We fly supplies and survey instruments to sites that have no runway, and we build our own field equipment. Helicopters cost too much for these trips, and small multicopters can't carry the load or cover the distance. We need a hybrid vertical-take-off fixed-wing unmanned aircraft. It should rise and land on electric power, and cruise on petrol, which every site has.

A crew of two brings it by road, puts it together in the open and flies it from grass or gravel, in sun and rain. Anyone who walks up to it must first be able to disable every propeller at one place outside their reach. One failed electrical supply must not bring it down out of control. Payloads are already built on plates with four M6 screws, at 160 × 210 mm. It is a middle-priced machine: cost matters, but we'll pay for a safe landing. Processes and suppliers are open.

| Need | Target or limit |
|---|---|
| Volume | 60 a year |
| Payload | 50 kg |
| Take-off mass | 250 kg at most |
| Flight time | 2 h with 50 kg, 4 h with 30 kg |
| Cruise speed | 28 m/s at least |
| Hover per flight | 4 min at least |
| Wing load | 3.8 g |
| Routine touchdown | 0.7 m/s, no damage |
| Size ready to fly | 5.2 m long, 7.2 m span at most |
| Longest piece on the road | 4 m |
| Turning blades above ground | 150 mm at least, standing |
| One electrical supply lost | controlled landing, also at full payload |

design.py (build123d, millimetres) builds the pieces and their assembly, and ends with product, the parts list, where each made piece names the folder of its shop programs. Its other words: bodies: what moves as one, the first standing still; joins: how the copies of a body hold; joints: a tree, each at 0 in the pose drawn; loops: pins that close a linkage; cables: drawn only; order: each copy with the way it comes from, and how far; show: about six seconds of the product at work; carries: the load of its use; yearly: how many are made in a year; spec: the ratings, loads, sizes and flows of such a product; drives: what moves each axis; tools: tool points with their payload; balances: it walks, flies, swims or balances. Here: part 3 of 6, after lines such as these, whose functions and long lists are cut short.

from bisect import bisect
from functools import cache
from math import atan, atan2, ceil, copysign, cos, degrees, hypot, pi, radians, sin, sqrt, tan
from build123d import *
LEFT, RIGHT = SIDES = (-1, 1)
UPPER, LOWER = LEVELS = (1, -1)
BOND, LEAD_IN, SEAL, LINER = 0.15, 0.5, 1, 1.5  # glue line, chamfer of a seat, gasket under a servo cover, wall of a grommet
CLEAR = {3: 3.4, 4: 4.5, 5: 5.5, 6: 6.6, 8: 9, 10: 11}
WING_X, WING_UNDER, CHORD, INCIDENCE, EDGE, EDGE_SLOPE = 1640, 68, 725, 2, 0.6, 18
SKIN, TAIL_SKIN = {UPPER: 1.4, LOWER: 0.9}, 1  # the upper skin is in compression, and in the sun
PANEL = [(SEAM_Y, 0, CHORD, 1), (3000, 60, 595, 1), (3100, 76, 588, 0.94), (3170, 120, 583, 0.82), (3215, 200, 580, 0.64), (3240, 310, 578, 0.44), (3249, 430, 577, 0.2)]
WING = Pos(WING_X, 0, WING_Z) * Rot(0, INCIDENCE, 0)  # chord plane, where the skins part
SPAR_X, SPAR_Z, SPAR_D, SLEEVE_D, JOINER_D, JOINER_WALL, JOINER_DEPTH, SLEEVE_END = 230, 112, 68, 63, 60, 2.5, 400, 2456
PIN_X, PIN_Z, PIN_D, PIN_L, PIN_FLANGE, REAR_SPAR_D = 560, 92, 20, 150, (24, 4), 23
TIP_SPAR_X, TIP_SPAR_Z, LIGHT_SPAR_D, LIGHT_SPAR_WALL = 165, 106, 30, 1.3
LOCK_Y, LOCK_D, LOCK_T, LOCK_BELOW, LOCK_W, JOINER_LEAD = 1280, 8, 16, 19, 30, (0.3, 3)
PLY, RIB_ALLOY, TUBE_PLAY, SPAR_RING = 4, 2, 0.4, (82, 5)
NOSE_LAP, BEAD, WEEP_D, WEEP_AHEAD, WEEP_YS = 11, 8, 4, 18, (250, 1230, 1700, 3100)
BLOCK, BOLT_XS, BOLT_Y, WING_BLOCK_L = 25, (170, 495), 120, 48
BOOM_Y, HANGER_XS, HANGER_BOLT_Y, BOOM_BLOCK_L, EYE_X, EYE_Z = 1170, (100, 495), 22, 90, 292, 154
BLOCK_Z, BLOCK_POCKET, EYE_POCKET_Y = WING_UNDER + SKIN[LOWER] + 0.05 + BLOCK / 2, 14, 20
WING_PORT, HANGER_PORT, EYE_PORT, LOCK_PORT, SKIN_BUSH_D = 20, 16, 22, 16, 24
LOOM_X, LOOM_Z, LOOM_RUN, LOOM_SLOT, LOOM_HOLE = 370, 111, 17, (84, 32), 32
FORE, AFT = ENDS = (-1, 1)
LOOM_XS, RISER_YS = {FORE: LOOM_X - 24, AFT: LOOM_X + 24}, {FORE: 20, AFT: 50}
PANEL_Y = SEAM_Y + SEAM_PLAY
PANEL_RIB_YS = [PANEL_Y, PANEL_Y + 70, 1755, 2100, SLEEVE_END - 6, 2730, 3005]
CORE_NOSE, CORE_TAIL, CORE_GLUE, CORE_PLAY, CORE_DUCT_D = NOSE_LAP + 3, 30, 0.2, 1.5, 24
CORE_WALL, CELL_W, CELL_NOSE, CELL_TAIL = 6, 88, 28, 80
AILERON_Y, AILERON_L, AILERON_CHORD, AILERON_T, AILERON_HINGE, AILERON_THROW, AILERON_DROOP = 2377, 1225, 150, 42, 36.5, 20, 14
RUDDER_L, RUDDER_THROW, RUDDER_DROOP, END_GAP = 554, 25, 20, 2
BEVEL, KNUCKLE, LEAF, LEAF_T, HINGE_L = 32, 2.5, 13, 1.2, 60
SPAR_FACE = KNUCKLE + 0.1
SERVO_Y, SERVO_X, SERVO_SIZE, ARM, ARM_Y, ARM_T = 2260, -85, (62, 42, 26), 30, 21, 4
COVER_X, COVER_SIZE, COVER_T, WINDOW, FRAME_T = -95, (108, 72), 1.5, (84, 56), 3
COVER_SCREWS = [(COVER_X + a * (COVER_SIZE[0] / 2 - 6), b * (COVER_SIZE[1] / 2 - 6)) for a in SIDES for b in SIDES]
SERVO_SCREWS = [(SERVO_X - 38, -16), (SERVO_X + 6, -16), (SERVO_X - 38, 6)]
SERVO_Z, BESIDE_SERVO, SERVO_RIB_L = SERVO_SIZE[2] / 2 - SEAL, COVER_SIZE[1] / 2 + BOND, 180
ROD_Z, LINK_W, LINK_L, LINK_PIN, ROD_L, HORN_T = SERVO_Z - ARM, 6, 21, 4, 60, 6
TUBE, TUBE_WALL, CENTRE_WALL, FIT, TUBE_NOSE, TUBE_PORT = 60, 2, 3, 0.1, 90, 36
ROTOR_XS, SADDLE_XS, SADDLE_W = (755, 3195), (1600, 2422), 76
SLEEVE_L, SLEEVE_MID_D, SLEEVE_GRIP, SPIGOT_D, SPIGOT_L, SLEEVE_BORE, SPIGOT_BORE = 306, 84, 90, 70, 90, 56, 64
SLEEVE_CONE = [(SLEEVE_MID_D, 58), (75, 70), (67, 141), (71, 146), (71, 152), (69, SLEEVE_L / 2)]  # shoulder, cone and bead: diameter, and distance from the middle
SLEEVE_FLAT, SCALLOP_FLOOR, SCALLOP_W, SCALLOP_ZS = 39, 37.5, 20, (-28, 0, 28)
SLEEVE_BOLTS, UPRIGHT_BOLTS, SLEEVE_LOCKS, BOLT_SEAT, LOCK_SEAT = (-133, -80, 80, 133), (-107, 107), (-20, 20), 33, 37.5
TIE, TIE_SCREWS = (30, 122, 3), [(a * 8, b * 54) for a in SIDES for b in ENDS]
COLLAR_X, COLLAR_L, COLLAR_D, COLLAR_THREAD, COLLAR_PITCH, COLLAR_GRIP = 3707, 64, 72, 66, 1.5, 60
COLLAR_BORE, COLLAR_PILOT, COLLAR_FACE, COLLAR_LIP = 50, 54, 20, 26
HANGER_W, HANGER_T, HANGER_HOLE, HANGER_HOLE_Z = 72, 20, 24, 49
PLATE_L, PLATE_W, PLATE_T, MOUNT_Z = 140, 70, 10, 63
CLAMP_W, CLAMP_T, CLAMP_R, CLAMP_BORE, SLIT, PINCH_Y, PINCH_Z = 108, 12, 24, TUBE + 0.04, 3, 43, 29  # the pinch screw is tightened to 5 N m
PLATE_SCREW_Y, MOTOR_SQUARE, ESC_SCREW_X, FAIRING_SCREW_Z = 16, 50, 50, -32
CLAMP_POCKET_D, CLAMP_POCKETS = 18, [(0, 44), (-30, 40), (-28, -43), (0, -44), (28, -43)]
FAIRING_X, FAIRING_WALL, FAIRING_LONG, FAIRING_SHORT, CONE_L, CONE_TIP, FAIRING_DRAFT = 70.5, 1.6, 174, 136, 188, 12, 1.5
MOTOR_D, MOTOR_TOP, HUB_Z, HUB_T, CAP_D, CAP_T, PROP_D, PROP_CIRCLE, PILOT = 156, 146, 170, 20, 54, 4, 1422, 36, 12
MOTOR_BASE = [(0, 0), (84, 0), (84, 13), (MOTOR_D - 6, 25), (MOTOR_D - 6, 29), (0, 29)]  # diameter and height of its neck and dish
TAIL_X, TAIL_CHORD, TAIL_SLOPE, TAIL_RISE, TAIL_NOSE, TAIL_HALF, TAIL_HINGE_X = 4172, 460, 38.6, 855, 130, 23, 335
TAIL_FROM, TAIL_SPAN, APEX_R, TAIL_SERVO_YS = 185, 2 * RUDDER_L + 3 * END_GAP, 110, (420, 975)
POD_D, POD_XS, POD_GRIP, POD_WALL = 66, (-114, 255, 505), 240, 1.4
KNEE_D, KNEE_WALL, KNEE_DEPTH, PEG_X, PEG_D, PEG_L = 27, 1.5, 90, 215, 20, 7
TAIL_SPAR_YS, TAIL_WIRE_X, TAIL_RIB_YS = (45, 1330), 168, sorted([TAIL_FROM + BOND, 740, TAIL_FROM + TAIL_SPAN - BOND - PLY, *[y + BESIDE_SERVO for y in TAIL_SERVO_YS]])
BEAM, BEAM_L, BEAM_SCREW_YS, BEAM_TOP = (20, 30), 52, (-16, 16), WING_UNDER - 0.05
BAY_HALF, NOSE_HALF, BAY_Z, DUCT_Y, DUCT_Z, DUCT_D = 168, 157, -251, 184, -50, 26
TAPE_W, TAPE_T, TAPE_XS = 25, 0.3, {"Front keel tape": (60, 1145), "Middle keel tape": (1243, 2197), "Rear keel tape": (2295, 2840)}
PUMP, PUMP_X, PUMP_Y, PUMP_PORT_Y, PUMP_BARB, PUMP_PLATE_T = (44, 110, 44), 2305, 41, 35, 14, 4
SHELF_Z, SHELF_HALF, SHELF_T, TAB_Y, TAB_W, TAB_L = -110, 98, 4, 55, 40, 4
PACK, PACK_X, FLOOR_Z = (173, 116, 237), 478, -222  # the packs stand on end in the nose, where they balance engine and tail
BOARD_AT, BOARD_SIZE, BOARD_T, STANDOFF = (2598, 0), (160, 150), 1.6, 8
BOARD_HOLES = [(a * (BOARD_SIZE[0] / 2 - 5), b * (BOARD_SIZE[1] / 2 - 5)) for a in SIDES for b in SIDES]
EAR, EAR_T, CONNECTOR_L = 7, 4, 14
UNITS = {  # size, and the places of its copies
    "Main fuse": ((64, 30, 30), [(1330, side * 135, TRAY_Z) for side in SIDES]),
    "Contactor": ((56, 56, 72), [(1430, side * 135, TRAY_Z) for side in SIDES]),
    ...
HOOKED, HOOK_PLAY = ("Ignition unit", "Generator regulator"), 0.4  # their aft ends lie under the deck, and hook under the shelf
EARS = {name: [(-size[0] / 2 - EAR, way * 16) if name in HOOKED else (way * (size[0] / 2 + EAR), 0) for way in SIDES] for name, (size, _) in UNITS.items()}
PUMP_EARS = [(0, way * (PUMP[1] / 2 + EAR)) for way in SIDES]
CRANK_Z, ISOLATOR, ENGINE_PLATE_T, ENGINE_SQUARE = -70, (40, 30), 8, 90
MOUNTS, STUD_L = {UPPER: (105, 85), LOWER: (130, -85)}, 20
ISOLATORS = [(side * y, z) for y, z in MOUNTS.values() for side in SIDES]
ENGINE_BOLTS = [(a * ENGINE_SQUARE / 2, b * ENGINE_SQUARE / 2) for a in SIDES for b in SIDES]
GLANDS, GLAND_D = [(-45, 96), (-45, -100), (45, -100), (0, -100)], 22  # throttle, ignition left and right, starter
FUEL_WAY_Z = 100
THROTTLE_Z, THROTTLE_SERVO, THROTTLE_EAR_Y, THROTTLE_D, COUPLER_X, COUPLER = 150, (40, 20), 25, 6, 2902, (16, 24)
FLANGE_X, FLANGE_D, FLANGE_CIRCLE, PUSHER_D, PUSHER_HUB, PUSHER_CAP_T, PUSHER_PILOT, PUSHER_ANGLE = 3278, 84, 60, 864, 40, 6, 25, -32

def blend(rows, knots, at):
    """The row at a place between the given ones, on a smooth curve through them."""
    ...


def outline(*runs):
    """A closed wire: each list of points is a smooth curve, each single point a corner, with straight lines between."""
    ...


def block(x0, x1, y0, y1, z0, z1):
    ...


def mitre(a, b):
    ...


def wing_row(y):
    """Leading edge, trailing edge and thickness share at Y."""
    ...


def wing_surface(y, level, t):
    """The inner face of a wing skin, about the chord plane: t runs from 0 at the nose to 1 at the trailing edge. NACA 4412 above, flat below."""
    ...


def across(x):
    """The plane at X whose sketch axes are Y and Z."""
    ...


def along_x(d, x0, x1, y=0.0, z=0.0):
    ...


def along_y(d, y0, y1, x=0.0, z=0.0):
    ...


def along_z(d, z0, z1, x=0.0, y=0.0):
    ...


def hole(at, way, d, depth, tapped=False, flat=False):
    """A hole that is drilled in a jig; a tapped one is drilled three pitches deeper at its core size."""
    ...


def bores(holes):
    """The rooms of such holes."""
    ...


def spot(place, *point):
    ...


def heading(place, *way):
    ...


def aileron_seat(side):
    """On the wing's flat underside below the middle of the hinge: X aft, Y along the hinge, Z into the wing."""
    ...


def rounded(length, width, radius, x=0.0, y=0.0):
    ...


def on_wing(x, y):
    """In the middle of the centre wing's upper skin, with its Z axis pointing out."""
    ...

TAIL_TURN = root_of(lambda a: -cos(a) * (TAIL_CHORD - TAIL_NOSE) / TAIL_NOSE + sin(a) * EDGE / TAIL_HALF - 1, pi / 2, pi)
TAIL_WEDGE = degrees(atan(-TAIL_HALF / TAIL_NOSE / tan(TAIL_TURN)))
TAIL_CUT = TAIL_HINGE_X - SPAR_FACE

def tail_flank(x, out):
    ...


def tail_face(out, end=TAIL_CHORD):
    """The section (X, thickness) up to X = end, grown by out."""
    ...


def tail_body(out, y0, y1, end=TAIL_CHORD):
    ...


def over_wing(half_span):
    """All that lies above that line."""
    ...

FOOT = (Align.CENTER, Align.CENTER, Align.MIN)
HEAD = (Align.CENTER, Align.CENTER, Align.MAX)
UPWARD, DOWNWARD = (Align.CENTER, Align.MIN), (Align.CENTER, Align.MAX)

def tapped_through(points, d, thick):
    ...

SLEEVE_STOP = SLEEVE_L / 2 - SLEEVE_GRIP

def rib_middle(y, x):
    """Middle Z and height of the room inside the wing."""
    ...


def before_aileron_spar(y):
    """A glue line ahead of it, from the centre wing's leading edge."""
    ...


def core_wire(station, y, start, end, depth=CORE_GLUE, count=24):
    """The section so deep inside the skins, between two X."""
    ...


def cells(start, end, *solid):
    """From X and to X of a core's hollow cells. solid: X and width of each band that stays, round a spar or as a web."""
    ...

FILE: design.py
def servo_room():
    """On a servo's seat: the pocket that it and its frame need in a core."""
    length, width = (size / 2 + CORE_PLAY for size in COVER_SIZE)
    return block(COVER_X - length, COVER_X + length, -width, width, -10, SERVO_SIZE[2] + CORE_PLAY)


def make_panel_core(k, side):
    """Between rib k and the next. The short one at the root is solid, with a duct for the servo's lead."""
    ys = PANEL_RIB_YS[k] + PLY + CORE_GLUE, PANEL_RIB_YS[k + 1] - CORE_GLUE
    in_bay = ys[1] > AILERON_Y - AILERON_L / 2
    duct = [Vector(LOOM_XS[FORE], y, rib_middle(y, LOOM_XS[FORE])[0] + 6) for y in (ys[0] - 5, ys[1] + 5)]
    seat = Pos(-WING_X, 0, 0) * AILERONS[1].servo
    rooms = [along_y(SLEEVE_D + TUBE_PLAY, 0, SLEEVE_END + CORE_PLAY, SPAR_X, SPAR_Z), along_y(PIN_FLANGE[0] + 1, 0, PIN_Y + PIN_L / 2 + CORE_PLAY, PIN_X, PIN_Z),
             along_y(LIGHT_SPAR_D + TUBE_PLAY, PANEL_RIB_YS[3], PANEL[-1][0], TIP_SPAR_X, TIP_SPAR_Z),
             Pos(LOOM_X, PANEL_Y, LOOM_Z) * Box(LOOM_SLOT[0], 2 * (CONNECTOR_L + CORE_PLAY), LOOM_SLOT[1])]
    if not k:
        rooms.append(Solid.make_cylinder(CORE_DUCT_D / 2, (duct[1] - duct[0]).length, Plane(duct[0], z_dir=duct[1] - duct[0])))
    rooms += [seat * servo_room(), seat * block(-SPAR_FACE - PLY - SERVO_RIB_L - CORE_PLAY, 0, BESIDE_SERVO - 0.5, BESIDE_SERVO + PLY + 0.5, -10, 100)]
    if k:
        nose, tail, _ = wing_row(ys[1])
        bands = [(TIP_SPAR_X, LIGHT_SPAR_D + 2 * CORE_WALL)] * (k >= 3) + [(SPAR_X, SLEEVE_D + 2 * CORE_WALL)] * (k <= 3) + [(LOOM_X - (CELL_W + CORE_WALL) / 2, CORE_WALL)]
        for cell in cells(nose + CELL_NOSE, before_aileron_spar(ys[1]) - CORE_WALL if in_bay else tail - CELL_TAIL, *bands):
            rooms.append(Solid.make_loft([core_wire(y, y, *cell, CORE_WALL, 6) for y in (ys[0] - 1, ys[1] + 1)], ruled=True))
    with BuildPart() as core:
        add(Solid.make_loft([core_wire(y, y, wing_row(y)[0] + CORE_NOSE, before_aileron_spar(y) - CORE_GLUE if in_bay else wing_row(y)[1] - CORE_TAIL) for y in ys], ruled=True))
        add(rooms, mode=Mode.SUBTRACT)
        if side == LEFT:
            mirror(about=Plane.XZ, mode=Mode.REPLACE)
    return core.part


def make_aileron_spar():
    """Closes the aileron's bay. X runs outboard along the hinge, Y up."""
    seat = aileron_seat(RIGHT)
    tops = []
    for along in (AILERON_L / 2 + END_GAP, 0, -AILERON_L / 2 - END_GAP):
        at = spot(WING.inverse() * seat, -SPAR_FACE, along, AILERON_T)
        nose, tail, _ = wing_row(at.Y)
        tops.append((along, spot(seat.inverse() * WING, *wing_surface(at.Y, UPPER, sqrt((at.X - nose) / (tail - nose)))).Z - BOND))
    with BuildPart() as spar:
        extrude(Face(outline(tops, (tops[-1][0], SKIN[LOWER] + BOND), (tops[0][0], SKIN[LOWER] + BOND))), PLY, dir=(0, 0, 1))
    return spar.part


def make_servo_rib():
    """Ties the aileron servo's frame to both skins. X runs aft to the hinge, Y up."""
    seat, tops = WING.inverse() * AILERONS[1].servo, []
    for k in range(7):
        x, z = -SPAR_FACE - PLY - BOND - SERVO_RIB_L * k / 6, AILERON_T
        for _ in range(2):
            at = spot(seat, x, BESIDE_SERVO + PLY, z)
            nose, tail, _ = wing_row(at.Y)
            z = spot(seat.inverse(), *wing_surface(at.Y, UPPER, sqrt((at.X - nose) / (tail - nose)))).Z
        tops.append((x, z - BOND))
    with BuildPart() as rib:
        extrude(Face(outline(tops, (tops[-1][0], SKIN[LOWER] + BOND), (tops[0][0], SKIN[LOWER] + BOND))), PLY, dir=(0, 0, 1))
    return rib.part


def through_block(d, *ys):
    return [hole((0, y, BLOCK / 2), (0, 0, -1), d, BLOCK + 1) for y in ys]


HARDPOINTS = {  # length, upright holes for bolts and to lighten
    "Wing hardpoint": (WING_BLOCK_L, through_block(CLEAR[10], 0)),
    "Boom hardpoint": (BOOM_BLOCK_L, through_block(CLEAR[8], -HANGER_BOLT_Y, HANGER_BOLT_Y) + through_block(BLOCK_POCKET, 0)),
    "Eye hardpoint": (BOOM_BLOCK_L, [hole((0, 0, BLOCK / 2), (0, 0, -1), 8, 16, tapped=True)] + through_block(BLOCK_POCKET, -EYE_POCKET_Y, EYE_POCKET_Y)),
}


def hardpoint_holes(name):
    length, upright = HARDPOINTS[name]
    return upright + [hole((0, way * length / 2, 0), (0, -way, 0), 6, 12, tapped=True) for way in SIDES]


def make_hardpoint(name):
    with BuildPart() as hardpoint:
        Box(BLOCK, HARDPOINTS[name][0], BLOCK)
        add(bores(hardpoint_holes(name)), mode=Mode.SUBTRACT)
    return hardpoint.part


def seat_edges(builder):
    """The rims of the bore about the Z axis."""
    return [e for e in builder.edges().filter_by(GeomType.CIRCLE) if e.is_closed and hypot(e.arc_center.X, e.arc_center.Y) < 0.01]


def lock_collar_holes():
    return [hole((0, 0, LOCK_T), (0, 0, -1), REAR_SPAR_D + 0.25, LOCK_T + 1), hole((0, -LOCK_BELOW, LOCK_T / 2), (0, 1, 0), LOCK_D + 0.2, 12)]


def make_lock_collar():
    """Rings the rear spar, and seats the screw that draws the torsion pin's unloaded tip down in it. That screw clocks collar and pin while their glue cures."""
    with BuildPart() as collar:
        add(block(-LOCK_W / 2, LOCK_W / 2, -LOCK_BELOW, LOCK_W / 2, 0, LOCK_T))
        add(bores(lock_collar_holes()), mode=Mode.SUBTRACT)
    return collar.part


# Turned pieces, along Z: the outside as (diameter, Z) upward, then the bore likewise
SOCKET_TURN = [[*[(d, -z) for d, z in SLEEVE_CONE[::-1]], (SLEEVE_MID_D, 44.5), (SLEEVE_MID_D - 1, SPIGOT_L / 2)],
               [(TUBE + 1.1, -153), (TUBE + FIT, -152.5), (TUBE + FIT, -SLEEVE_STOP), (SLEEVE_BORE, -SLEEVE_STOP), (SLEEVE_BORE, -45.5), (SPIGOT_D, -45.5), (SPIGOT_D, 44), (SPIGOT_D + 2, SPIGOT_L / 2)]]

PLUG_TURN = [[(SPIGOT_D - 2.1, -SPIGOT_L / 2), (SPIGOT_D - FIT, -44), (SPIGOT_D - FIT, 45), (SLEEVE_MID_D, 45), *SLEEVE_CONE],
             [(SPIGOT_BORE, -SPIGOT_L / 2), (SPIGOT_BORE, 41), (SLEEVE_BORE, 50), (SLEEVE_BORE, SLEEVE_STOP), (TUBE + FIT, SLEEVE_STOP), (TUBE + FIT, 152.5), (TUBE + 1.1, 153)]]
STUB_D = TUBE - 2 * TUBE_WALL - TUBE_PLAY
COLLAR_FLANGE, NUT_BORE = 64.2, TUBE + 0.5  # the nut slides back over the tail boom, so the tail is plugged home first
PIN_SHANK, PIN_Y = PIN_D - 2 * FIT, PANEL_Y + PLY  # the pin's flange bears on the root rib from outboard
TURNED = {
    "Sleeve socket": SOCKET_TURN,
    "Sleeve plug": PLUG_TURN,
    "Collar spigot": [[(STUB_D - 2, -32 - COLLAR_GRIP), (STUB_D, -31 - COLLAR_GRIP), (STUB_D, -32), (COLLAR_THREAD - 2, -32), (COLLAR_THREAD, -31), (COLLAR_THREAD, -8), (COLLAR_THREAD - 4, -6), (COLLAR_THREAD - 4, COLLAR_FACE)],
                      [(COLLAR_BORE, -32 - COLLAR_GRIP), (COLLAR_BORE, -0.5), (COLLAR_PILOT, -0.5), (COLLAR_PILOT, COLLAR_FACE - 1), (COLLAR_PILOT + 2, COLLAR_FACE)]],
    "Collar ferrule": [[(COLLAR_PILOT - 2.1, 0), (COLLAR_PILOT - FIT, 1), (COLLAR_PILOT - FIT, COLLAR_FACE), (COLLAR_FLANGE, COLLAR_FACE), (COLLAR_FLANGE, COLLAR_LIP), (STUB_D, COLLAR_LIP), (STUB_D, 32 + COLLAR_GRIP), (STUB_D - 2, 33 + COLLAR_GRIP)],
                       [(COLLAR_BORE, 0), (COLLAR_BORE, 33 + COLLAR_GRIP)]],
    "Collar nut": [[(COLLAR_D - 2, -32), (COLLAR_D, -31), (COLLAR_D, 31), (COLLAR_D - 2, 32)],
                   [(COLLAR_THREAD, -32), (COLLAR_THREAD, -2), (COLLAR_THREAD - COLLAR_PITCH, -2), (COLLAR_THREAD - COLLAR_PITCH, COLLAR_LIP), (NUT_BORE, COLLAR_LIP), (NUT_BORE, 32)]],
    "Torsion pin": [[(PIN_D - 4, -PIN_L / 2), (PIN_SHANK, 6 - PIN_L / 2), (PIN_SHANK, 0), (PIN_FLANGE[0], 0), PIN_FLANGE, (PIN_SHANK, PIN_FLANGE[1]),
                     (PIN_SHANK, PIN_L / 2 - 1), (PIN_D - 2, PIN_L / 2)], []],
}


def cross_bolt(z, way, seat, d, face_d):
    """A bolt hole across a sleeve, spot-faced on both sides."""
    way = Vector(way)
    return [hole(Vector(0, 0, z) + way * (s * SLEEVE_FLAT), way * -s, face_d, SLEEVE_FLAT - seat, flat=True) for s in SIDES] + [hole(Vector(0, 0, z) + way * SLEEVE_FLAT, -way, d, SLEEVE_FLAT + seat + 1)]


def turned_holes(name):
    if name == "Collar nut":  # for its set screw and a pin spanner
        return [hole((0, -COLLAR_D / 2, 8), (0, 1, 0), 3, 4.9, tapped=True)] + [hole((way * COLLAR_D / 2, 0, 8), (-way, 0, 0), 5, 4.5) for way in SIDES]
    if name == "Torsion pin":
        return [hole((0, PIN_D / 2, LOCK_Y - PIN_Y), (0, -1, 0), LOCK_D, PIN_D + 3, tapped=True)]
    if not name.startswith("Sleeve"):
        return []
    plug = name == "Sleeve plug"
    holes = [h for zs, way in ((SLEEVE_BOLTS, (1, 0, 0)), (UPRIGHT_BOLTS, (0, 1, 0))) for z in zs if (z > 0) == plug for h in cross_bolt(z, way, BOLT_SEAT, 6.1, 13)]
    return holes + [h for z in SLEEVE_LOCKS for h in cross_bolt(z, (0, 1, 0), LOCK_SEAT, 8.1, 17)[2 * plug::2]]


SOCKET_SCREW = hole((0, -SLEEVE_FLAT, -SPIGOT_L / 2 - 5), (0, 1, 0), 4, 13, tapped=True)  # keeps the boom's socket
SOCKET_DRAIN = hole((0, -SLEEVE_FLAT, 1 - SLEEVE_STOP), (0, 1, 0), WEEP_D, 14)  # empties the centre boom short of that socket


def sleeve_jig_holes(name):
    plug = name == "Sleeve plug"
    return [hole((x, SLEEVE_FLAT, z), (0, -1, 0), 4, 8.5, tapped=True) for x, z in TIE_SCREWS if (z > 0) == plug] + [SOCKET_SCREW, SOCKET_DRAIN] * (not plug)


def make_bolt_guide():
    """Leads the lock bolts through the sleeve, and keeps the cables off them."""
    d, z0, z1 = SPIGOT_BORE - 2 * BOND, SLEEVE_LOCKS[0] - 7, SLEEVE_LOCKS[1] + 7
    with BuildPart() as guide:
        add(along_z(d, z0, z1))
        add(along_z(d - 2.4, z0, z1), mode=Mode.SUBTRACT)
        add([along_y(11.4, 0.8 - d / 2, d / 2 - 0.8, 0, z) for z in SLEEVE_LOCKS])
        add([along_y(CLEAR[8], -d, d, 0, z) for z in SLEEVE_LOCKS], mode=Mode.SUBTRACT)
    return guide.part


def make_turned(name):
    outside, bore = TURNED[name]
    bore = bore or [(0, outside[0][1]), (0, outside[-1][1])]
    with BuildPart() as piece:
        with BuildSketch(Plane.XZ):
            Polygon(*[(d / 2, z) for d, z in outside + bore[::-1]], align=None)
        revolve(axis=Axis.Z)
        if turned_holes(name):
            add(bores(turned_holes(name)), mode=Mode.SUBTRACT)
    return piece.part


def make_sleeve(name):
    """Half of a boom coupling: a barrel with four flats and ribbed sides, and a cone that ends in a bead."""
    blank = make_turned(name)
    with BuildPart() as sleeve:
        add(blank)
        with PolarLocations(SLEEVE_FLAT + 5, 4):
            Box(10, SLEEVE_MID_D, SLEEVE_L, mode=Mode.SUBTRACT)
        if name == "Sleeve socket":
            with Locations([(side * (SCALLOP_FLOOR + 5), 0, z) for side in SIDES for z in SCALLOP_ZS]):
                Box(10, SLEEVE_MID_D, SCALLOP_W, mode=Mode.SUBTRACT)
        add(bores(sleeve_jig_holes(name)), mode=Mode.SUBTRACT)
    return sleeve.part


def make_tie_plate():
    """Bridges the top of a coupling, and takes the play out of its spigot."""
    with BuildPart() as tie:
        with BuildSketch():
            RectangleRounded(*TIE[:2], 7)
            with Locations(TIE_SCREWS):
                Circle(CLEAR[4] / 2, mode=Mode.SUBTRACT)
            with Locations([(0, z) for z in SLEEVE_LOCKS]):
                Circle(CLEAR[8] / 2, mode=Mode.SUBTRACT)
        extrude(amount=TIE[2])
    return tie.part


# ---------------------------------------------------------------- control surfaces

TAIL_HINGE_Z = tail_flank(TAIL_HINGE_X, TAIL_SKIN) - 5
RUDDER_HINGE = (TAIL_HINGE_Z + tail_flank(TAIL_HINGE_X, TAIL_SKIN)) * cos(radians(TAIL_WEDGE))
SURFACE = {  # length, chord, thickness, height of the hinge, camber of the outer face
    "Aileron": (AILERON_L, AILERON_CHORD + 4, AILERON_T, AILERON_HINGE, 2.5),
    "Ruddervator": (RUDDER_L, TAIL_CHORD - TAIL_HINGE_X - 1, RUDDER_HINGE + 5, RUDDER_HINGE, 0),
}
SURFACE_WALL, SURFACE_EDGE, SURFACE_CAMBER_R = 1, 4, 600
SURFACE_RIBS = {"Aileron": 11, "Ruddervator": 6}  # evenly spaced, but for the one under the horn


def surface_corners(name):
    """Trailing edge, crest, lip and heel about its seat, each with its outer radius. The front is bevelled so that it can swing toward the servo's side."""
    _, chord, thick, hinge, camber = SURFACE[name]
    r = SURFACE_EDGE / 2
    front = lambda z: Vector((SPAR_FACE + (hinge - z) * sin(radians(BEVEL))) / cos(radians(BEVEL)), z)
    crest = Vector(chord / 2, (thick + SURFACE_EDGE) / 2 + 1.2 * camber)
    reach = (crest if camber else front(thick)) - Vector(chord - r, r)
    wedge = atan2(reach.Y, -reach.X) + atan(r / sqrt(reach.length ** 2 - r * r))
    return [(Vector(chord - r + r / tan(wedge / 2), 0), r), *[(crest, SURFACE_CAMBER_R)] * bool(camber), (front(thick), r), (front(0), r)]


def surface_face(name, inset=0.0):
    corners, radii = zip(*surface_corners(name))
    inward = [Vector(0, 0, 1).cross(b - a).normalized() for a, b in zip(corners, corners[1:] + corners[:1])]
    points = [corner + mitre(inward[k - 1], inward[k]) * inset for k, corner in enumerate(corners)]
    face = Face(Wire.make_polygon(points))
    for point, radius in zip(points, radii):
        face = face.fillet_2d(radius - inset, face.vertices().sort_by_distance(point)[:1])
    return face


def make_surface(name):
    """One sheet, whose ends are welded in the middle of the bevel."""
    (lip, _), (heel, _) = surface_corners(name)[-2:]
    with BuildPart() as surface:
        with BuildSketch(Plane.XZ):
            add(surface_face(name))
            add(surface_face(name, SURFACE_WALL), mode=Mode.SUBTRACT)
            with Locations((lip + heel) / 2):
                Rectangle(4 * SURFACE_WALL, BOND, rotation=BEVEL, mode=Mode.SUBTRACT)
        extrude(amount=SURFACE[name][0] / 2, both=True)
    return surface.part


def make_surface_rib(name):
    with BuildPart() as rib:
        extrude(surface_face(name, SURFACE_WALL + BOND), PLY, dir=(0, 0, 1))
    return rib.part


def make_horn():
    with BuildPart() as horn:
        with BuildSketch(Plane.XZ):
            Polygon((-2, ROD_Z + 5.5), (1, ROD_Z - 5.8), (30, ROD_Z), (70, -2), (70, -1), (29, -1), align=None)
            with Locations((0, ROD_Z)):
                Circle(6)
                Circle(LINK_PIN / 2 + FIT, mode=Mode.SUBTRACT)
        extrude(amount=HORN_T / 2, both=True)
        with BuildSketch(Plane.XY.offset(-0.1)) as pad:
            Polygon((28, -14), (74, -5), (74, 5), (28, 14), align=None)
            fillet(pad.vertices(), 3)
        extrude(amount=-2)
    return horn.part


def make_servo_cover():
    with BuildPart() as cover:
        with BuildSketch():
            with Locations((COVER_X, 0)):
                RectangleRounded(*COVER_SIZE, 6)
            with Locations((SERVO_X, ARM_Y)):
                RectangleRounded(44, ARM_T + 2, 1.5, mode=Mode.SUBTRACT)
            with Locations(COVER_SCREWS + SERVO_SCREWS):
                Circle(CLEAR[3] / 2, mode=Mode.SUBTRACT)
        extrude(amount=COVER_T)
    return cover.part


def servo_frame_holes():
    return tapped_through(COVER_SCREWS, 3, FRAME_T)


def make_servo_ring(thick, holes):
    """The tapped frame inside the skin, or the gasket that beds the cover. The bay drains by the arm's slot; the servo is sealed itself."""
    with BuildPart() as frame:
        with BuildSketch():
            with Locations((COVER_X, 0)):
                RectangleRounded(*COVER_SIZE, 6)
                RectangleRounded(*WINDOW, 5, mode=Mode.SUBTRACT)
        extrude(amount=thick)
        add(bores(holes), mode=Mode.SUBTRACT)
    return frame.part


# ---------------------------------------------------------------- tail

def make_tail_rib():
    with BuildPart() as rib:
        with BuildSketch():
            add(tail_face(-BOND, TAIL_CUT - PLY - BOND))
            Rectangle(2 * (NOSE_LAP + 1), 2 * TAIL_HALF, mode=Mode.SUBTRACT)
            for x, d in ((TAIL_NOSE, LIGHT_SPAR_D + 2 * BOND), (TAIL_WIRE_X, 24), (45, 18), (82, 24), (PEG_X, PEG_D), (260, 14)):
                with Locations((x, 0)):
                    Circle(d / 2, mode=Mode.SUBTRACT)
        extrude(amount=PLY)
    return rib.part


def make_tail_core(side=None):
    """Between two ribs, from the lower one's face; with a side, it has the pocket for a servo of that panel."""
    bay = 0 if side else 1
    start = TAIL_RIB_YS[bay] + PLY
    length = min(b - a for a, b in zip(TAIL_RIB_YS[bay::2], TAIL_RIB_YS[bay + 1::2])) - PLY
    turn = TAIL_NOSE * (1 - cos(TAIL_TURN))
    inside = lambda x: (TAIL_HALF * sqrt(1 - (1 - x / TAIL_NOSE) ** 2) if x < turn else tail_flank(x, 0)) - CORE_WALL
    roofs = [[(x, inside(x)) for x in (a + (b - a) * k / 4 for k in range(5))] for a, b in cells(CELL_NOSE, TAIL_CUT - PLY - CORE_WALL, (TAIL_NOSE, LIGHT_SPAR_D + 2 * CORE_WALL))]
    with BuildPart() as core:
        add(tail_body(-CORE_GLUE, CORE_GLUE, length - CORE_GLUE, TAIL_CUT - PLY - CORE_GLUE))
        split(bisect_by=across(CORE_NOSE), keep=Keep.TOP)
        add(along_y(LIGHT_SPAR_D + TUBE_PLAY, 0, length, TAIL_NOSE), mode=Mode.SUBTRACT)
        extrude([Plane.XZ * Face(outline(roof, [(x, -z) for x, z in roof[::-1]])) for roof in roofs], length, dir=(0, 1, 0), mode=Mode.SUBTRACT)
        if side:
            add(Pos(0, -start, 0) * tail_panel(side).inverse() * rudder_seat(side, TAIL_SERVO_YS[0]) * servo_room(), mode=Mode.SUBTRACT)
    return core.part


def make_tail_tape():
    with BuildPart() as tape:
        add(tail_body(-0.08, TAIL_FROM + 1, TAIL_FROM + TAIL_SPAN - 1, TAIL_CUT))
        add(tail_body(-0.08 - TAPE_T, 0, 2 * TAIL_SPAN), mode=Mode.SUBTRACT)
        split(bisect_by=across(NOSE_LAP), keep=Keep.BOTTOM)
    return tape.part


def tail_peg(y0, y1):
    """Enters a panel's end rib: it sets the panel's incidence and takes its torque."""
    peg = along_y(PEG_D - 2 * BOND, y0, y1, PEG_X)
    return peg.chamfer(LEAD_IN, None, peg.edges().filter_by(GeomType.CIRCLE))


def make_tail_web():
    with BuildPart() as web:
        Box(TAIL_SPAN - 2 * BOND, 2 * tail_flank(TAIL_CUT, -BOND), PLY, align=FOOT)
    return web.part


@cache
def tail_root():
    """The pod round the boom's end with the panel's stub, before it is parted to fit the printer."""
    x0, _, x1 = POD_XS

    def pod(d, end):
        rod = along_x(d, x0, end)
        return rod.fillet(d / 2 - 4, rod.edges().sort_by(Axis.X)[-1:])

    with BuildPart() as root:
        add(tail_body(TAIL_SKIN, 0, TAIL_FROM))
        add(tail_body(TAIL_SKIN - 1.5, -1, TAIL_FROM - 2, TAIL_CHORD - 30), mode=Mode.SUBTRACT)
        add(along_y(LIGHT_SPAR_D + 6, 0, TAIL_FROM - 1, TAIL_NOSE))
        add(pod(POD_D, x1))
        add(pod(TUBE + 2 * BOND, x1 - 3), mode=Mode.SUBTRACT)
        add(along_x(POD_D - 2 * POD_WALL, POD_XS[1] + 8, x1 - POD_D / 2), mode=Mode.SUBTRACT)
        add(along_y(LIGHT_SPAR_D + 2 * BOND, TAIL_SPAR_YS[0] - 0.5, TAIL_FROM, TAIL_NOSE), mode=Mode.SUBTRACT)
        add(along_y(24, 0, TAIL_FROM, TAIL_WIRE_X), mode=Mode.SUBTRACT)
        add(tail_peg(TAIL_FROM - 1, TAIL_FROM + PEG_L))
    return root.part


def make_tail_root():
    whole = tail_root()
    with BuildPart() as root:
        add(whole)
        split(bisect_by=across(POD_XS[1]), keep=Keep.BOTTOM)  # seam
    return root.part


def make_tail_root_end():
    whole, x = tail_root(), POD_XS[1]
    with BuildPart() as end:
        add(whole)
        split(bisect_by=across(x + 0.1), keep=Keep.TOP)
        add([along_x(TUBE, x - 15, x + 1), along_x(TUBE + 2, x + 0.1, x + 6)])
        add(along_x(TUBE - 4, x - 15, x + 6), mode=Mode.SUBTRACT)
    return end.part


def tail_panel(side):
    return Pos(TAIL_X, side * BOOM_Y, 0) * Rot(90 + side * (90 - TAIL_SLOPE), 0, 0)


APEX = Pos(TAIL_X, 0, TAIL_RISE)
KNEE_YS = TAIL_SPAR_YS[1] - KNEE_DEPTH, TAIL_RISE / sin(radians(TAIL_SLOPE)) - APEX_R * tan(radians(TAIL_SLOPE / 2))  # its end, and the start of its bend


def bridge_body(section, start):
    """A section, led up the left panel, over the flat top and down the right."""
    panel = APEX.inverse() * tail_panel(LEFT)
    knee = KNEE_YS[1]
    centre = spot(panel, 0, knee, -APEX_R)
    face = panel * (Plane.XZ.offset(-knee) * section)
    turn = Axis(centre, (-1, 0, 0))
    left = [Solid.extrude(face, heading(panel, 0, start - knee, 0)), Solid.revolve(face, TAIL_SLOPE, turn)]
    return Solid.extrude(face.rotate(turn, TAIL_SLOPE), (0, -2 * centre.Y, 0)).fuse(*left, *[solid.mirror(Plane.XZ) for solid in left])


def knee_circle(d):
    return Wire.make_circle(d / 2, Plane((TAIL_NOSE, 0, 0)))


def make_tail_knee():
    """Bonded into both spars, it carries the frame's moment round the apex."""
    with BuildPart() as knee:
        add(bridge_body(Face(knee_circle(KNEE_D), [knee_circle(KNEE_D - 2 * KNEE_WALL)]), KNEE_YS[0]))
    return knee.part


@cache
def tail_bridge():
    """Its two parts close round the knee."""
    start = TAIL_FROM + TAIL_SPAN
    with BuildPart() as bridge:
        add(bridge_body(tail_face(TAIL_SKIN), start))
        add(bridge_body(tail_face(TAIL_SKIN - 1.5, TAIL_CHORD - 40), start + 2), mode=Mode.SUBTRACT)
        add(bridge_body(Face.make_rect(6, 2 * TAIL_HALF + 0.8, Plane((TAIL_NOSE, 0, 0))), start + 1))
        add(bridge_body(Face(knee_circle(KNEE_D + TUBE_PLAY)), start - 1), mode=Mode.SUBTRACT)
        for panel in (APEX.inverse() * tail_panel(side) for side in SIDES):
            add(panel * tail_peg(start - PEG_L, start + 1))
            add(panel * along_y(LIGHT_SPAR_D + 2 * BOND, start - 1, TAIL_SPAR_YS[1] + 0.5, TAIL_NOSE), mode=Mode.SUBTRACT)
    return bridge.part


def make_tail_bridge(end):
    whole = tail_bridge()
    with BuildPart() as bridge:
        add(whole)
        split(bisect_by=across(TAIL_NOSE + end * 0.05), keep=Keep.TOP if end == AFT else Keep.BOTTOM)  # seam
    return bridge.part


# ---------------------------------------------------------------- saddles and lift stations

SADDLE = [  # X, half width, height of the upright sides
    (SADDLE_XS[0], 34, 1), (1610, 34.5, 4), (1620, 35.2, 13), (1630, 35.9, 28), (1640, 36.5, 45), (1652, 37, 62), (1668, 37.6, 74), (1688, 38, 79),
    *[(x, SADDLE_W / 2, 80) for x in (1712, 1730, 2160, 2200)],
    (2250, 37.8, 75), (2295, 37.4, 64), (2330, 36.8, 50), (2356, 36.2, 35), (2376, 35.6, 20), (2392, 35, 9), (2407, 34.5, 3), (SADDLE_XS[1], 34, 1),
]
SADDLE_WALL, SADDLE_KEEL = 1.8, 1.5  # the arcs' centres lie this far past the seam, for draft


def saddle_wire(x, half, high, past):
    r = half + SADDLE_KEEL
    deep, slant = sqrt(r * r - SADDLE_KEEL ** 2), r * sqrt(0.5)
    keel, ridge = (x, 0, -deep), (x, 0, high + deep)
    skirt = [(x, -past, high + deep + past / 10), (x, -past, -deep - past / 10)] if past else []
    return Wire([Edge.make_three_point_arc(keel, (x, slant - SADDLE_KEEL, -slant), (x, half, 0)), Edge.make_line((x, half, 0), (x, half, high)),
                 Edge.make_three_point_arc((x, half, high), (x, slant - SADDLE_KEEL, high + slant), ridge), *Wire.make_polygon([ridge, *skirt, keel], close=False).edges()])


def saddle_half(depth=0.0, past=0.0):
    """The right half as a solid; with past, it runs on over the centre plane and the ends."""
    xs, wires = [row[0] for row in SADDLE], []
    x0, x1 = xs[0] - 2 * past, xs[-1] + 2 * past
    for k in range(81):
        x = x0 + (x1 - x0) * (0.9 * sin(pi * k / 160) ** 2 + 0.1 * k / 80)
        (_, half, high), after = (blend(SADDLE, xs, min(max(at, xs[0]), xs[-1])) for at in (x, x + 1))
        wires.append(saddle_wire(x, half - depth, high - 0.9 * depth * (hypot(1, after[2] - high) - 1), past))
    return Solid.make_loft(wires)


def make_saddle(side):
    with BuildPart() as saddle:
        add(saddle_half())
        add(saddle_half(SADDLE_WALL, 6), mode=Mode.SUBTRACT)
        add(over_wing(SADDLE_W), mode=Mode.SUBTRACT)
        split(bisect_by=Plane.ZX.offset(BOND), keep=Keep.TOP)
        if side == LEFT:
            mirror(about=Plane.XZ, mode=Mode.REPLACE)
    return saddle.part


def hanger_holes():
    return [hole((way * HANGER_BOLT_Y, BEAM_TOP, HANGER_T / 2), (0, -1, 0), 8, 21, tapped=True) for way in SIDES]


def make_boom_hanger(drilled=True):
    with BuildPart() as hanger:
        with BuildSketch():
            Circle(HANGER_W / 2)
            Rectangle(HANGER_W, BEAM_TOP, align=UPWARD)
            Circle((TUBE + FIT) / 2, mode=Mode.SUBTRACT)
            with Locations((0, HANGER_HOLE_Z)):
                Circle(HANGER_HOLE / 2, mode=Mode.SUBTRACT)
        extrude(amount=HANGER_T)
        chamfer(seat_edges(hanger), LEAD_IN)
        if drilled:
            add(bores(hanger_holes()), mode=Mode.SUBTRACT)
    return hanger.part


PLATE_SCREWS = [(way * PLATE_SCREW_Y, level * (MOUNT_Z - PLATE_T / 2)) for way in SIDES for level in LEVELS]


def clamp_holes():
    return ([hole((y, z, CLAMP_T), (0, 0, -1), CLEAR[5], CLAMP_T + 1) for y, z in PLATE_SCREWS]
            + [hole((PINCH_Y, PINCH_Z, CLAMP_T / 2), (0, -1, 0), CLEAR[6], PINCH_Z - 1), hole((PINCH_Y, -SLIT / 2, CLAMP_T / 2), (0, -1, 0), 6, 17, tapped=True)]
            + [hole((way * CLAMP_W / 2, FAIRING_SCREW_Z, CLAMP_T / 2), (-way, 0, 0), 4, 10, tapped=True) for way in SIDES])


def make_mount_clamp(drilled=True):
    with BuildPart() as clamp:
        with BuildSketch():
            RectangleRounded(CLAMP_W, 2 * MOUNT_Z, CLAMP_R)
            with Locations((PINCH_Y - 12.5, PINCH_Z)):
                RectangleRounded(60, 80, 7, align=(Align.MIN, Align.MIN), mode=Mode.SUBTRACT)
            Circle(CLAMP_BORE / 2, mode=Mode.SUBTRACT)
            with Locations(CLAMP_POCKETS):
                Circle(CLAMP_POCKET_D / 2, mode=Mode.SUBTRACT)
        extrude(amount=CLAMP_T)
        chamfer(seat_edges(clamp), LEAD_IN)
        if drilled:
            add(block(0, CLAMP_W, -SLIT / 2, SLIT / 2, 0, CLAMP_T), mode=Mode.SUBTRACT)
            add(bores(clamp_holes()), mode=Mode.SUBTRACT)
    return clamp.part


MOTOR_SCREWS = [(a * MOTOR_SQUARE / 2, b * MOTOR_SQUARE / 2) for a in SIDES for b in SIDES]
PROP_SCREWS = [(PROP_CIRCLE / 2 * cos(radians(a)), PROP_CIRCLE / 2 * sin(radians(a))) for a in range(45, 360, 90)]
PUSHER_BOLTS = [(FLANGE_CIRCLE / 2 * cos(radians(a)), FLANGE_CIRCLE / 2 * sin(radians(a))) for a in range(0, 360, 60)]


def motor_plate_holes():
    return ([hole((x, y, PLATE_T), (0, 0, -1), CLEAR[6], PLATE_T + 1) for x, y in MOTOR_SCREWS]
            + [hole((end * PLATE_L / 2, way * PLATE_SCREW_Y, PLATE_T / 2), (-end, 0, 0), 5, 15, tapped=True) for end in ENDS for way in SIDES]
            + [hole((end * ESC_SCREW_X, PLATE_W / 2, PLATE_T / 2), (0, -1, 0), 4, 9, tapped=True) for end in ENDS])


def make_motor_plate():
    with BuildPart() as plate:
        with BuildSketch():
            Rectangle(PLATE_L, PLATE_W)
            SlotOverall(100, 30, mode=Mode.SUBTRACT)
        extrude(amount=PLATE_T)
        add(bores(motor_plate_holes()), mode=Mode.SUBTRACT)
    return plate.part


def fairing_body(length, tip_d, wall, past=0.0):
    """From the clamp's outline to a round end, along X from 0; with past, it runs on over its open ends."""
    def section(x, t, flare=0.0):
        share = 0.08 * t + 0.92 * (t ** 1.5 if tip_d > TUBE else 1 - (1 - t ** 1.9) ** 0.8)
        width, high = (size + grow + (tip_d - size - grow) * share + 2 * (flare - wall * (1 - 0.6 * t ** 3 * (tip_d < TUBE))) for size in (CLAMP_W, 2 * MOUNT_Z))
        flat = (CLAMP_W - 2 * CLAMP_R - 0.2) * (1 - t) ** 2 * (1 + 2 * t) * (1 - share) + 0.2
        return across(x) * rounded(width, high, (width - flat) / 2).outer_wire()

    grow, skirt, draft = 2 * FAIRING_WALL, 18, tan(radians(FAIRING_DRAFT))
    wires = [section(skirt + (length - skirt - wall * (tip_d < TUBE)) * t, t) for t in (0, 0.04, 0.12, 0.25, 0.45, 0.65, 0.8, 0.9, 0.96, 1)]
    ends = [[section(-past, 0, (skirt + past) * draft), wires[0]]]
    if past and tip_d > TUBE:
        ends.append([wires[-1], section(length + past, 1, -past / 10)])
    return Solid.make_loft(wires).fuse(*[Solid.make_loft(end, ruled=True) for end in ends])


def fairing_holes():
    return [hole(((PLATE_L + CLAMP_T) / 2 - FAIRING_X, side * (CLAMP_W / 2 + 4), FAIRING_SCREW_Z), (0, -side, 0), CLEAR[4], 8) for side in SIDES]


def make_fairing(length, tip_d):
    with BuildPart() as fairing:
        add(fairing_body(length, tip_d, 0))
        add(fairing_body(length, tip_d, FAIRING_WALL), mode=Mode.SUBTRACT)
        add(bores(fairing_holes()), mode=Mode.SUBTRACT)
    return fairing.part


def make_prop_cap(d, thick, screws, screw_d, pilot):
    with BuildPart() as cap:
        with BuildSketch():
            Circle(d / 2)
            Circle(pilot / 2 + 0.2, mode=Mode.SUBTRACT)
            with Locations(screws):
                Circle(CLEAR[screw_d] / 2, mode=Mode.SUBTRACT)
        extrude(amount=thick)
    return cap.part


def engine_plate_holes():
    """Drilled in one jig, so that the engine's bolts set its throttle shaft to the servo."""
    return (tapped_through([(side * THROTTLE_EAR_Y, THROTTLE_Z) for side in SIDES], 3, ENGINE_PLATE_T)
            + [hole((y, z, ENGINE_PLATE_T), (0, 0, -1), 8 + 2 * FIT, ENGINE_PLATE_T + 1) for y, z in ENGINE_BOLTS])


def make_engine_plate():
    half = [(35, THROTTLE_Z + 20), (35, 120), (136, 120), (136, 68), (112, 42), (112, -4), (170, -52), (170, -128)]
    with BuildPart() as plate:
        with BuildSketch() as flat:
            Polygon(*half[::-1], *[(-y, z) for y, z in half], align=None)
            fillet([v for v in flat.vertices() if abs(v.X) > 100 and v.Y < 0], 48)
            fillet([v for v in flat.vertices() if abs(v.X) > 100 and v.Y > 40], 30)
            fillet([v for v in flat.vertices() if abs(v.X) < 40], 12)
            Circle(50, mode=Mode.SUBTRACT)
            with Locations(ISOLATORS):
                Circle(CLEAR[8] / 2, mode=Mode.SUBTRACT)
            with Locations(*GLANDS, (0, FUEL_WAY_Z)):
                Circle(GLAND_D / 2 + 2, mode=Mode.SUBTRACT)
            with Locations([(side * 80, -8) for side in SIDES]):
                SlotOverall(110, 32, rotation=90, mode=Mode.SUBTRACT)
            with Locations((0, THROTTLE_Z)):
                Rectangle(THROTTLE_SERVO[0] + 1, THROTTLE_SERVO[1] + 1, mode=Mode.SUBTRACT)
        extrude(amount=ENGINE_PLATE_T)
        add(bores(engine_plate_holes()), mode=Mode.SUBTRACT)
    return plate.part


# ---------------------------------------------------------------- bought parts

CAP_HEADS = {3: (5.5, 2.5), 4: (7, 3), 5: (8.5, 4), 6: (10, 5), 8: (13, 6), 10: (16, 8)}  # across, key
BUTTON_HEADS = {3: (5.7, 2), 4: (7.6, 2.5), 5: (9.5, 3), 6: (10.5, 4), 8: (14, 5), 10: (17.5, 6)}
LOCK_NUTS = {3: (5.5, 2.4, 4), 6: (10, 5.2, 7), 8: (13, 6.8, 9.2)}  # across flats, hexagon, in all


@cache
def make_cap_screw(d, length):
    across_head, key = CAP_HEADS[d]
    with BuildPart() as screw:
        Cylinder(d / 2, length, align=HEAD)
        Cylinder(across_head / 2, d, align=FOOT)
        with BuildSketch(Plane.XY.offset(d)):
            RegularPolygon(key / 2, 6, major_radius=False)
        extrude(amount=-0.55 * d, mode=Mode.SUBTRACT)
    return screw.part


@cache
def make_button_screw(d, length):
    across_head, key = BUTTON_HEADS[d]
    with BuildPart() as screw:
        Cylinder(across_head / 2, 0.55 * d, align=FOOT)
        fillet(screw.edges().sort_by(Axis.Z)[-1], 0.45 * d)
        Cylinder(d / 2, length, align=HEAD)
        with BuildSketch(Plane.XY.offset(0.55 * d)):
            RegularPolygon(key / 2, 6, major_radius=False)
        extrude(amount=-0.33 * d, mode=Mode.SUBTRACT)
    return screw.part


def make_hex_screw(d, length):
    with BuildPart() as screw:
        Cylinder(d / 2, length, align=HEAD)
        with BuildSketch():
            RegularPolygon(LOCK_NUTS[d][0] / 2, 6, major_radius=False)
        extrude(amount=0.66 * d)
    return screw.part


def make_shoulder_screw(shoulder, threaded):
    with BuildPart() as screw:
        add([along_z(7, 0, 3), along_z(LINK_PIN - 0.05, -shoulder, 0), along_z(3, -shoulder - threaded, 0)])
        with BuildSketch(Plane.XY.offset(3)):
            RegularPolygon(1, 6, major_radius=False)
        extrude(amount=-2, mode=Mode.SUBTRACT)
    return screw.part


@cache
def make_lock_nut(d):
    flats, hexagon, high = LOCK_NUTS[d]
    with BuildPart() as nut:
        with BuildSketch():
            RegularPolygon(flats / 2, 6, major_radius=False)
        extrude(amount=hexagon)
        Cylinder(0.46 * flats, high, align=FOOT)
        Cylinder(d / 2, high, align=FOOT, mode=Mode.SUBTRACT)
    return nut.part


def make_jam_nut():  # ISO 4035 M4
    with BuildPart() as nut:
        with BuildSketch():
            RegularPolygon(3.5, 6, major_radius=False)
            Circle(2, mode=Mode.SUBTRACT)
        extrude(amount=2)
    return nut.part


def make_rod(d, length):
    with BuildPart() as rod:
        Cylinder(d / 2, length, align=HEAD)
    return rod.part


def make_lifting_eye():  # DIN 580 M8
    with BuildPart() as eye:
        Cylinder(4, 13, align=HEAD)
        Cone(10, 6, 6, align=FOOT)
        with Locations(Location((0, 0, 19), (90, 0, 0))):
            Torus(14, 4)
    return eye.part


def make_eye_seal():
    """Fills the port round the eye's collar, and spreads under the skin."""
    eye, skin = make_lifting_eye(), Pos(-WING_X - EYE_X, 0, -EYE_Z) * on_wing(EYE_X, 0)
    with BuildPart() as seal:
        Cylinder(EYE_PORT / 2, skin.position.Z + SKIN[UPPER] / 2, align=FOOT)
        add(skin * along_z(EYE_PORT + 8, -SKIN[UPPER] / 2 - 1.5, -SKIN[UPPER] / 2 - 0.05))
        add(eye, mode=Mode.SUBTRACT)
    return seal.part


def make_port_plug(d):
    """Its groove takes the skin, whose middle is Z = 0."""
    groove = SKIN[UPPER] / 2 + 0.05
    with BuildPart() as plug:
        add([along_z(d + 3, groove, groove + 0.8), along_z(d, -groove, groove), along_z(d + 1, -groove - 1, -groove)])
        add(along_z(d - 2 * LINER, -groove - 1, groove), mode=Mode.SUBTRACT)
    return plug.part


def make_lift_stator():
    with BuildPart() as stator:
        with BuildSketch(Plane.XZ):
            Polygon(*[(d / 2, z) for d, z in MOTOR_BASE], align=None)
        revolve(axis=Axis.Z)
        add(along_z(138, MOTOR_BASE[-1][1], 66))
        add(along_z(25.1, 14, 66), mode=Mode.SUBTRACT)
        with Locations(MOTOR_SCREWS):
            Cylinder(3, 12, align=FOOT, mode=Mode.SUBTRACT)
    return stator.part


def make_lift_rotor():
    top, hub = MOTOR_TOP - MOUNT_Z, HUB_Z - MOUNT_Z
    with BuildPart() as rotor:
        add(along_z(MOTOR_D, MOTOR_BASE[-1][1] + 1, top))
        chamfer(rotor.edges().filter_by(GeomType.CIRCLE), 3)
        add(along_z(140, 13, top - 10), mode=Mode.SUBTRACT)
        with Locations((0, 0, top)):
            with PolarLocations(50, 10):
                Box(32, 14, 8, mode=Mode.SUBTRACT)
        with Locations((0, 0, top - 14)):
            with PolarLocations(MOTOR_D / 2, 20):
                Box(6, 15, 8, mode=Mode.SUBTRACT)
        add([along_z(25, 14.05, top), along_z(CAP_D - 4, top, hub), along_z(PILOT - 0.04, hub, hub + HUB_T + CAP_T + 12)])
        with Locations([(x, y, hub) for x, y in PROP_SCREWS]):
            Cylinder(2.5, 14, align=HEAD, mode=Mode.SUBTRACT)
    return rotor.part


# Blade rows: share of the radius, chord, angle, thickness
BLADE_SECTIONS = 40
LIFT_BLADE = [(0.02, 40, 0, 17), (0.06, 44, 3, 16), (0.11, 62, 13, 13), (0.18, 100, 20, 11), (0.27, 120, 20, 10), (0.44, 109, 15, 8),
              (0.66, 85, 10.5, 6), (0.84, 63, 8, 4.5), (0.94, 49, 7, 3.5), (1, 30, 6.5, 2)]
PUSHER_BLADE = [(0.06, 56, 30, 28), (0.14, 60, 34, 24), (0.28, 76, 31, 15), (0.45, 80, 20.5, 11), (0.65, 70, 14.5, 8), (0.84, 52, 11.5, 5), (0.95, 38, 10, 3.5), (1, 22, 9.5, 2.5)]

def make_propeller(d, rows, hand, hub_d, hub_t, screws, screw_d, pilot):
    """Thrust along +Z; hand 1 turns anticlockwise about it."""
    wires = []
    shares = [row[0] for row in rows]
    for n in range(BLADE_SECTIONS + 1):
        share, chord, angle, thick = blend(rows, shares, shares[0] + (1 - shares[0]) * n / BLADE_SECTIONS)
        ring = [(0, hand * chord / 2 * cos(a), thick / 2 * sin(a) * (1 + 0.4 * cos(a))) for a in (k * pi / 6 for k in range(13))]
        wires.append(Pos(share * d / 2, 0, 0) * Rot(hand * angle, 0, 0) * outline(ring[:7], ring[6:]))
    blade = Solid.make_loft(wires)
    with BuildPart() as propeller:
        Cylinder(hub_d / 2, hub_t)
        add([blade, blade.rotate(Axis.Z, 180)])
        add([along_z(hub_d + 2, level * hub_t / 2, level * hub_t) for level in LEVELS], mode=Mode.SUBTRACT)
        Cylinder(pilot / 2, hub_t, mode=Mode.SUBTRACT)
        with Locations(screws):
            Cylinder(screw_d / 2 + 0.1, hub_t, mode=Mode.SUBTRACT)
    return propeller.part


ESC_T, ESC_FLANGE, LAMP_DEEP = 28, 5, 3
ESC_FACETS = [(ESC_FLANGE, 137, 104, 8), (17, 133, 96, 12), (ESC_T, 121, 66, 8)]  # height, length, width, corner
LAMPS = {"Controller lens": (-39, (30, 46)), "Strobe lens": (48, (14, 48))}  # place along it, size


def octagon(length, width, corner):
    face = Face.make_rect(length, width)
    return face.chamfer_2d(corner, corner, face.vertices())


def make_motor_controller():
    """Z points out from the motor plate's edge; Y is up."""
    with BuildPart() as controller:
        extrude(octagon(PLATE_L - 1, 2 * MOUNT_Z - 1, 6), ESC_FLANGE, dir=(0, 0, 1))
        loft([Pos(0, 0, z) * octagon(*size) for z, *size in ESC_FACETS], ruled=True)
        add(block(-PLATE_L, PLATE_L, -MOUNT_Z, PLATE_T + 2 - MOUNT_Z, 0, 0.5), mode=Mode.SUBTRACT)
        with Locations((8, 0, ESC_T)):
            with GridLocations(9, 0, 6, 1):
                Box(3, 50, 4, mode=Mode.SUBTRACT)
        extrude([Pos(0, 0, ESC_T) * rounded(*size, 4, x) for x, size in LAMPS.values()], LAMP_DEEP, dir=(0, 0, -1), mode=Mode.SUBTRACT)
        with Locations([(end * ESC_SCREW_X, MOUNT_Z - PLATE_T / 2) for end in ENDS]):
            Cylinder(CLEAR[4] / 2, 12, mode=Mode.SUBTRACT)
    return controller.part


def make_lamp_lens(name):
    with BuildPart() as lens:
        extrude(rounded(*LAMPS[name][1], 4), LAMP_DEEP + 3, dir=(0, 0, 1))
        fillet(lens.edges().group_by(Axis.Z)[-1], 2)
    return lens.part


def make_servo():
    length, width, thick = SERVO_SIZE
    face = ARM_Y - ARM_T
    with BuildPart() as servo:
        add(block(SERVO_X + 16 - length, SERVO_X + 16, face - width, face, -SEAL, thick - SEAL))
        fillet(servo.edges().filter_by(Axis.Y), 3)
        add(along_y(8.05, face - 8, face, SERVO_X, SERVO_Z), mode=Mode.SUBTRACT)
        with Locations([(x, y, -SEAL) for x, y in SERVO_SCREWS]):
            Cylinder(1.5, 6, align=FOOT, mode=Mode.SUBTRACT)
    return servo.part


def make_servo_arm():
    with BuildPart() as arm:
        with BuildSketch(Plane.XZ):
            Circle(7)
            with Locations((0, -ARM / 2)):
                SlotCenterToCenter(ARM, 8, rotation=90)
            with Locations((0, -ARM)):
                Circle(1.5, mode=Mode.SUBTRACT)
        extrude(amount=ARM_T / 2, both=True)
        add(along_y(8, -ARM_T - 7.95, 0))
    return arm.part


def make_ball_link():
    with BuildPart() as link:
        add([along_y(10, -2, 2), along_y(6.5, FIT - LINK_W / 2, LINK_W / 2 - FIT), along_x(5.6, 4, LINK_L)])
        add([along_y(LINK_PIN, -LINK_W, LINK_W), along_x(4, 9, LINK_L)], mode=Mode.SUBTRACT)
    return link.part


def make_hinge_leaf(moving):
    """The axis is Y; the leaf hangs toward -Z. The fixed leaf has the outer knuckles and the pin."""
    way, third = 1 if moving else -1, HINGE_L / 6
    with BuildPart() as leaf:
        add(block(way * (KNUCKLE - LEAF_T), way * KNUCKLE, -HINGE_L / 2, HINGE_L / 2, -LEAF, -KNUCKLE - 0.3))
        for y0, y1 in [(0.05 - third, third - 0.05)] if moving else [(-3 * third, -third), (third, 3 * third)]:
            add([along_y(2 * KNUCKLE, y0, y1), block(way * (KNUCKLE - LEAF_T), way * KNUCKLE, y0, y1, -LEAF, 0)])
        add(along_y(2 + 0.05 * moving, -HINGE_L / 2, HINGE_L / 2), mode=Mode.SUBTRACT if moving else Mode.ADD)
    return leaf.part


LATCH, LATCH_T, LEVER, LEVER_PIVOT, CATCH_Y = (42, 34), 2, (20, 62), (-32, 5.6), 14
LATCH_SCREWS = {LOWER: [(way * 15.5, -20) for way in SIDES], UPPER: [(way * 15.5, 22) for way in SIDES]}


def make_latch_half(way):
    """On the pocket's floor: Y is up the hull's side from the seam, Z out. Below is the base, above the keeper with its catch."""
    with BuildPart() as half:
        with BuildSketch():
            with Locations((0, way * (LATCH[1] / 2 + 3))):
                RectangleRounded(*LATCH, 6)
            with Locations(LATCH_SCREWS[way]):
                Circle(CLEAR[3] / 2, mode=Mode.SUBTRACT)
        extrude(amount=LATCH_T)
        if way == UPPER:
            add(block(-6, 6, CATCH_Y - 5, CATCH_Y + 5, 1, 7))
        else:
            y, z = LEVER_PIVOT
            add([along_x(2, -13, 13, y, z), *[block(side * (LEVER[0] / 2 + FIT), side * 13, y - 4, y + 4, 1, z + 3) for side in SIDES]])
    return half.part


def make_latch_lever():
    with BuildPart() as lever:
        with BuildSketch(Plane.YZ):
            with Locations((LEVER_PIVOT[0] + (LEVER[1] - 5) / 2, LEVER_PIVOT[1])):
                SlotOverall(LEVER[1], 5)
            with Locations(LEVER_PIVOT):
                Circle(1.03, mode=Mode.SUBTRACT)
        extrude(amount=LEVER[0] / 2, both=True)
        add(block(-6.2, 6.2, CATCH_Y - 6, CATCH_Y + 5.15, 0, 9), mode=Mode.SUBTRACT)
    return lever.part


def make_connector(d):
    with BuildPart() as connector:
        Cylinder(d / 2, CONNECTOR_L, align=FOOT)
        chamfer(connector.edges().filter_by(GeomType.CIRCLE), 1)
    return connector.part


def make_wing_connector():
    with BuildPart() as connector:
        with BuildSketch():
            SlotOverall(LOOM_SLOT[0] - 2 * BOND, LOOM_SLOT[1] - 2 * BOND)
        extrude(amount=CONNECTOR_L)
    return connector.part


def make_unit(name):
    """A cased unit with two ears."""
    length, width, high = UNITS[name][0]
    with BuildPart() as unit:
        if name == "Contactor":
            Cylinder(length / 2, high, align=FOOT)
        else:
            Box(length, width, high, align=FOOT)
            fillet(unit.edges().filter_by(Axis.Z), 5)
        if name in ("Generator regulator", "Radio"):
            with Locations((0, 0, high)):
                with GridLocations(0, 8, 1, 6):
                    Box(length, 4, 12, mode=Mode.SUBTRACT)
        with BuildSketch():
            for x, y in EARS[name]:
                SlotCenterPoint((x / 2, y), (x, y), 12)
            with Locations(EARS[name]):
                Circle(CLEAR[4] / 2, mode=Mode.SUBTRACT)
        extrude(amount=EAR_T)
        if name in HOOKED:
            edge, under = length / 2 - 6, -SHELF_T - HOOK_PLAY
            add([block(edge - 5, edge - 0.5, -8, 8, under, 0), block(edge - 5, edge + 5, -8, 8, under - 2, under)])
    return unit.part


def make_fuel_pump():
    with BuildPart() as pump:
        Box(*PUMP, align=FOOT)
        fillet(pump.edges().filter_by(Axis.Y).group_by(Axis.Z)[-1], 16)
        with BuildSketch():
            SlotCenterPoint((0, 0), PUMP_EARS[1], 12)
            with Locations(PUMP_EARS):
                Circle(CLEAR[4] / 2, mode=Mode.SUBTRACT)
        extrude(amount=EAR_T)
        with Locations([(0, way * PUMP_PORT_Y, PUMP[2]) for way in SIDES]):
            Cylinder(BARB_D / 2, PUMP_BARB, align=FOOT)
            Cylinder(BARB_BORE / 2, PUMP_BARB, align=FOOT, mode=Mode.SUBTRACT)
    return pump.part


def make_pack():
    with BuildPart() as pack:
        Box(*PACK, align=FOOT)
        fillet(pack.edges(), 3)
    return pack.part


def make_power_board():
    with BuildPart() as board:
        with BuildSketch():
            Rectangle(*BOARD_SIZE)
            with Locations(BOARD_HOLES):
                Circle(1.6, mode=Mode.SUBTRACT)
        extrude(amount=BOARD_T)
    return board.part


def make_standoff():
    with BuildPart() as standoff:
        with BuildSketch():
            RegularPolygon(2.75, 6, major_radius=False)
        extrude(amount=STANDOFF)
        Cylinder(1.5, 6, align=HEAD)
        add(along_z(3, STANDOFF - 6, STANDOFF), mode=Mode.SUBTRACT)
    return standoff.part


def make_stepped(*steps, bore=0, deep=250):
    """A round part from (diameter, from Z, to Z)."""
    with BuildPart() as part:
        for d, z0, z1 in steps:
            add(along_z(d, z0, z1))
        if bore:
            Cylinder(bore / 2, 2 * deep, mode=Mode.SUBTRACT)
    return part.part


def make_wall_grommet(wall, lip=3, lip_t=2):
    return make_stepped((DUCT_D + 6, -2, 0), (DUCT_D, 0, wall), (DUCT_D + 2 * lip, wall, wall + lip_t), bore=GLAND_D)


def make_bobbin(d, high, thread_d, deep):
    """An insulator, with a tapped insert in each end."""
    with BuildPart() as bobbin:
        Cylinder(d / 2, high, align=FOOT)
        add([along_z(thread_d, 0, deep), along_z(thread_d, high - deep, high)], mode=Mode.SUBTRACT)
    return bobbin.part


def make_isolator():
    """Screwed in by its stud from outside the hull."""
    d, high = ISOLATOR
    with BuildPart() as isolator:
        Cylinder(d / 2, high, align=FOOT)
        Cylinder(4, STUD_L, align=HEAD)
        add(along_z(8, high - 10, high), mode=Mode.SUBTRACT)
    return isolator.part


BARB_X, BARB_Z, BARB_D, BARB_BORE = 40, 7, 8, 5
DIP_Y, FILLER_Y, HEAD_VENT_X, HEAD_VENT_Z = PUMP_Y - PUMP_PORT_Y, -10, -11, 24
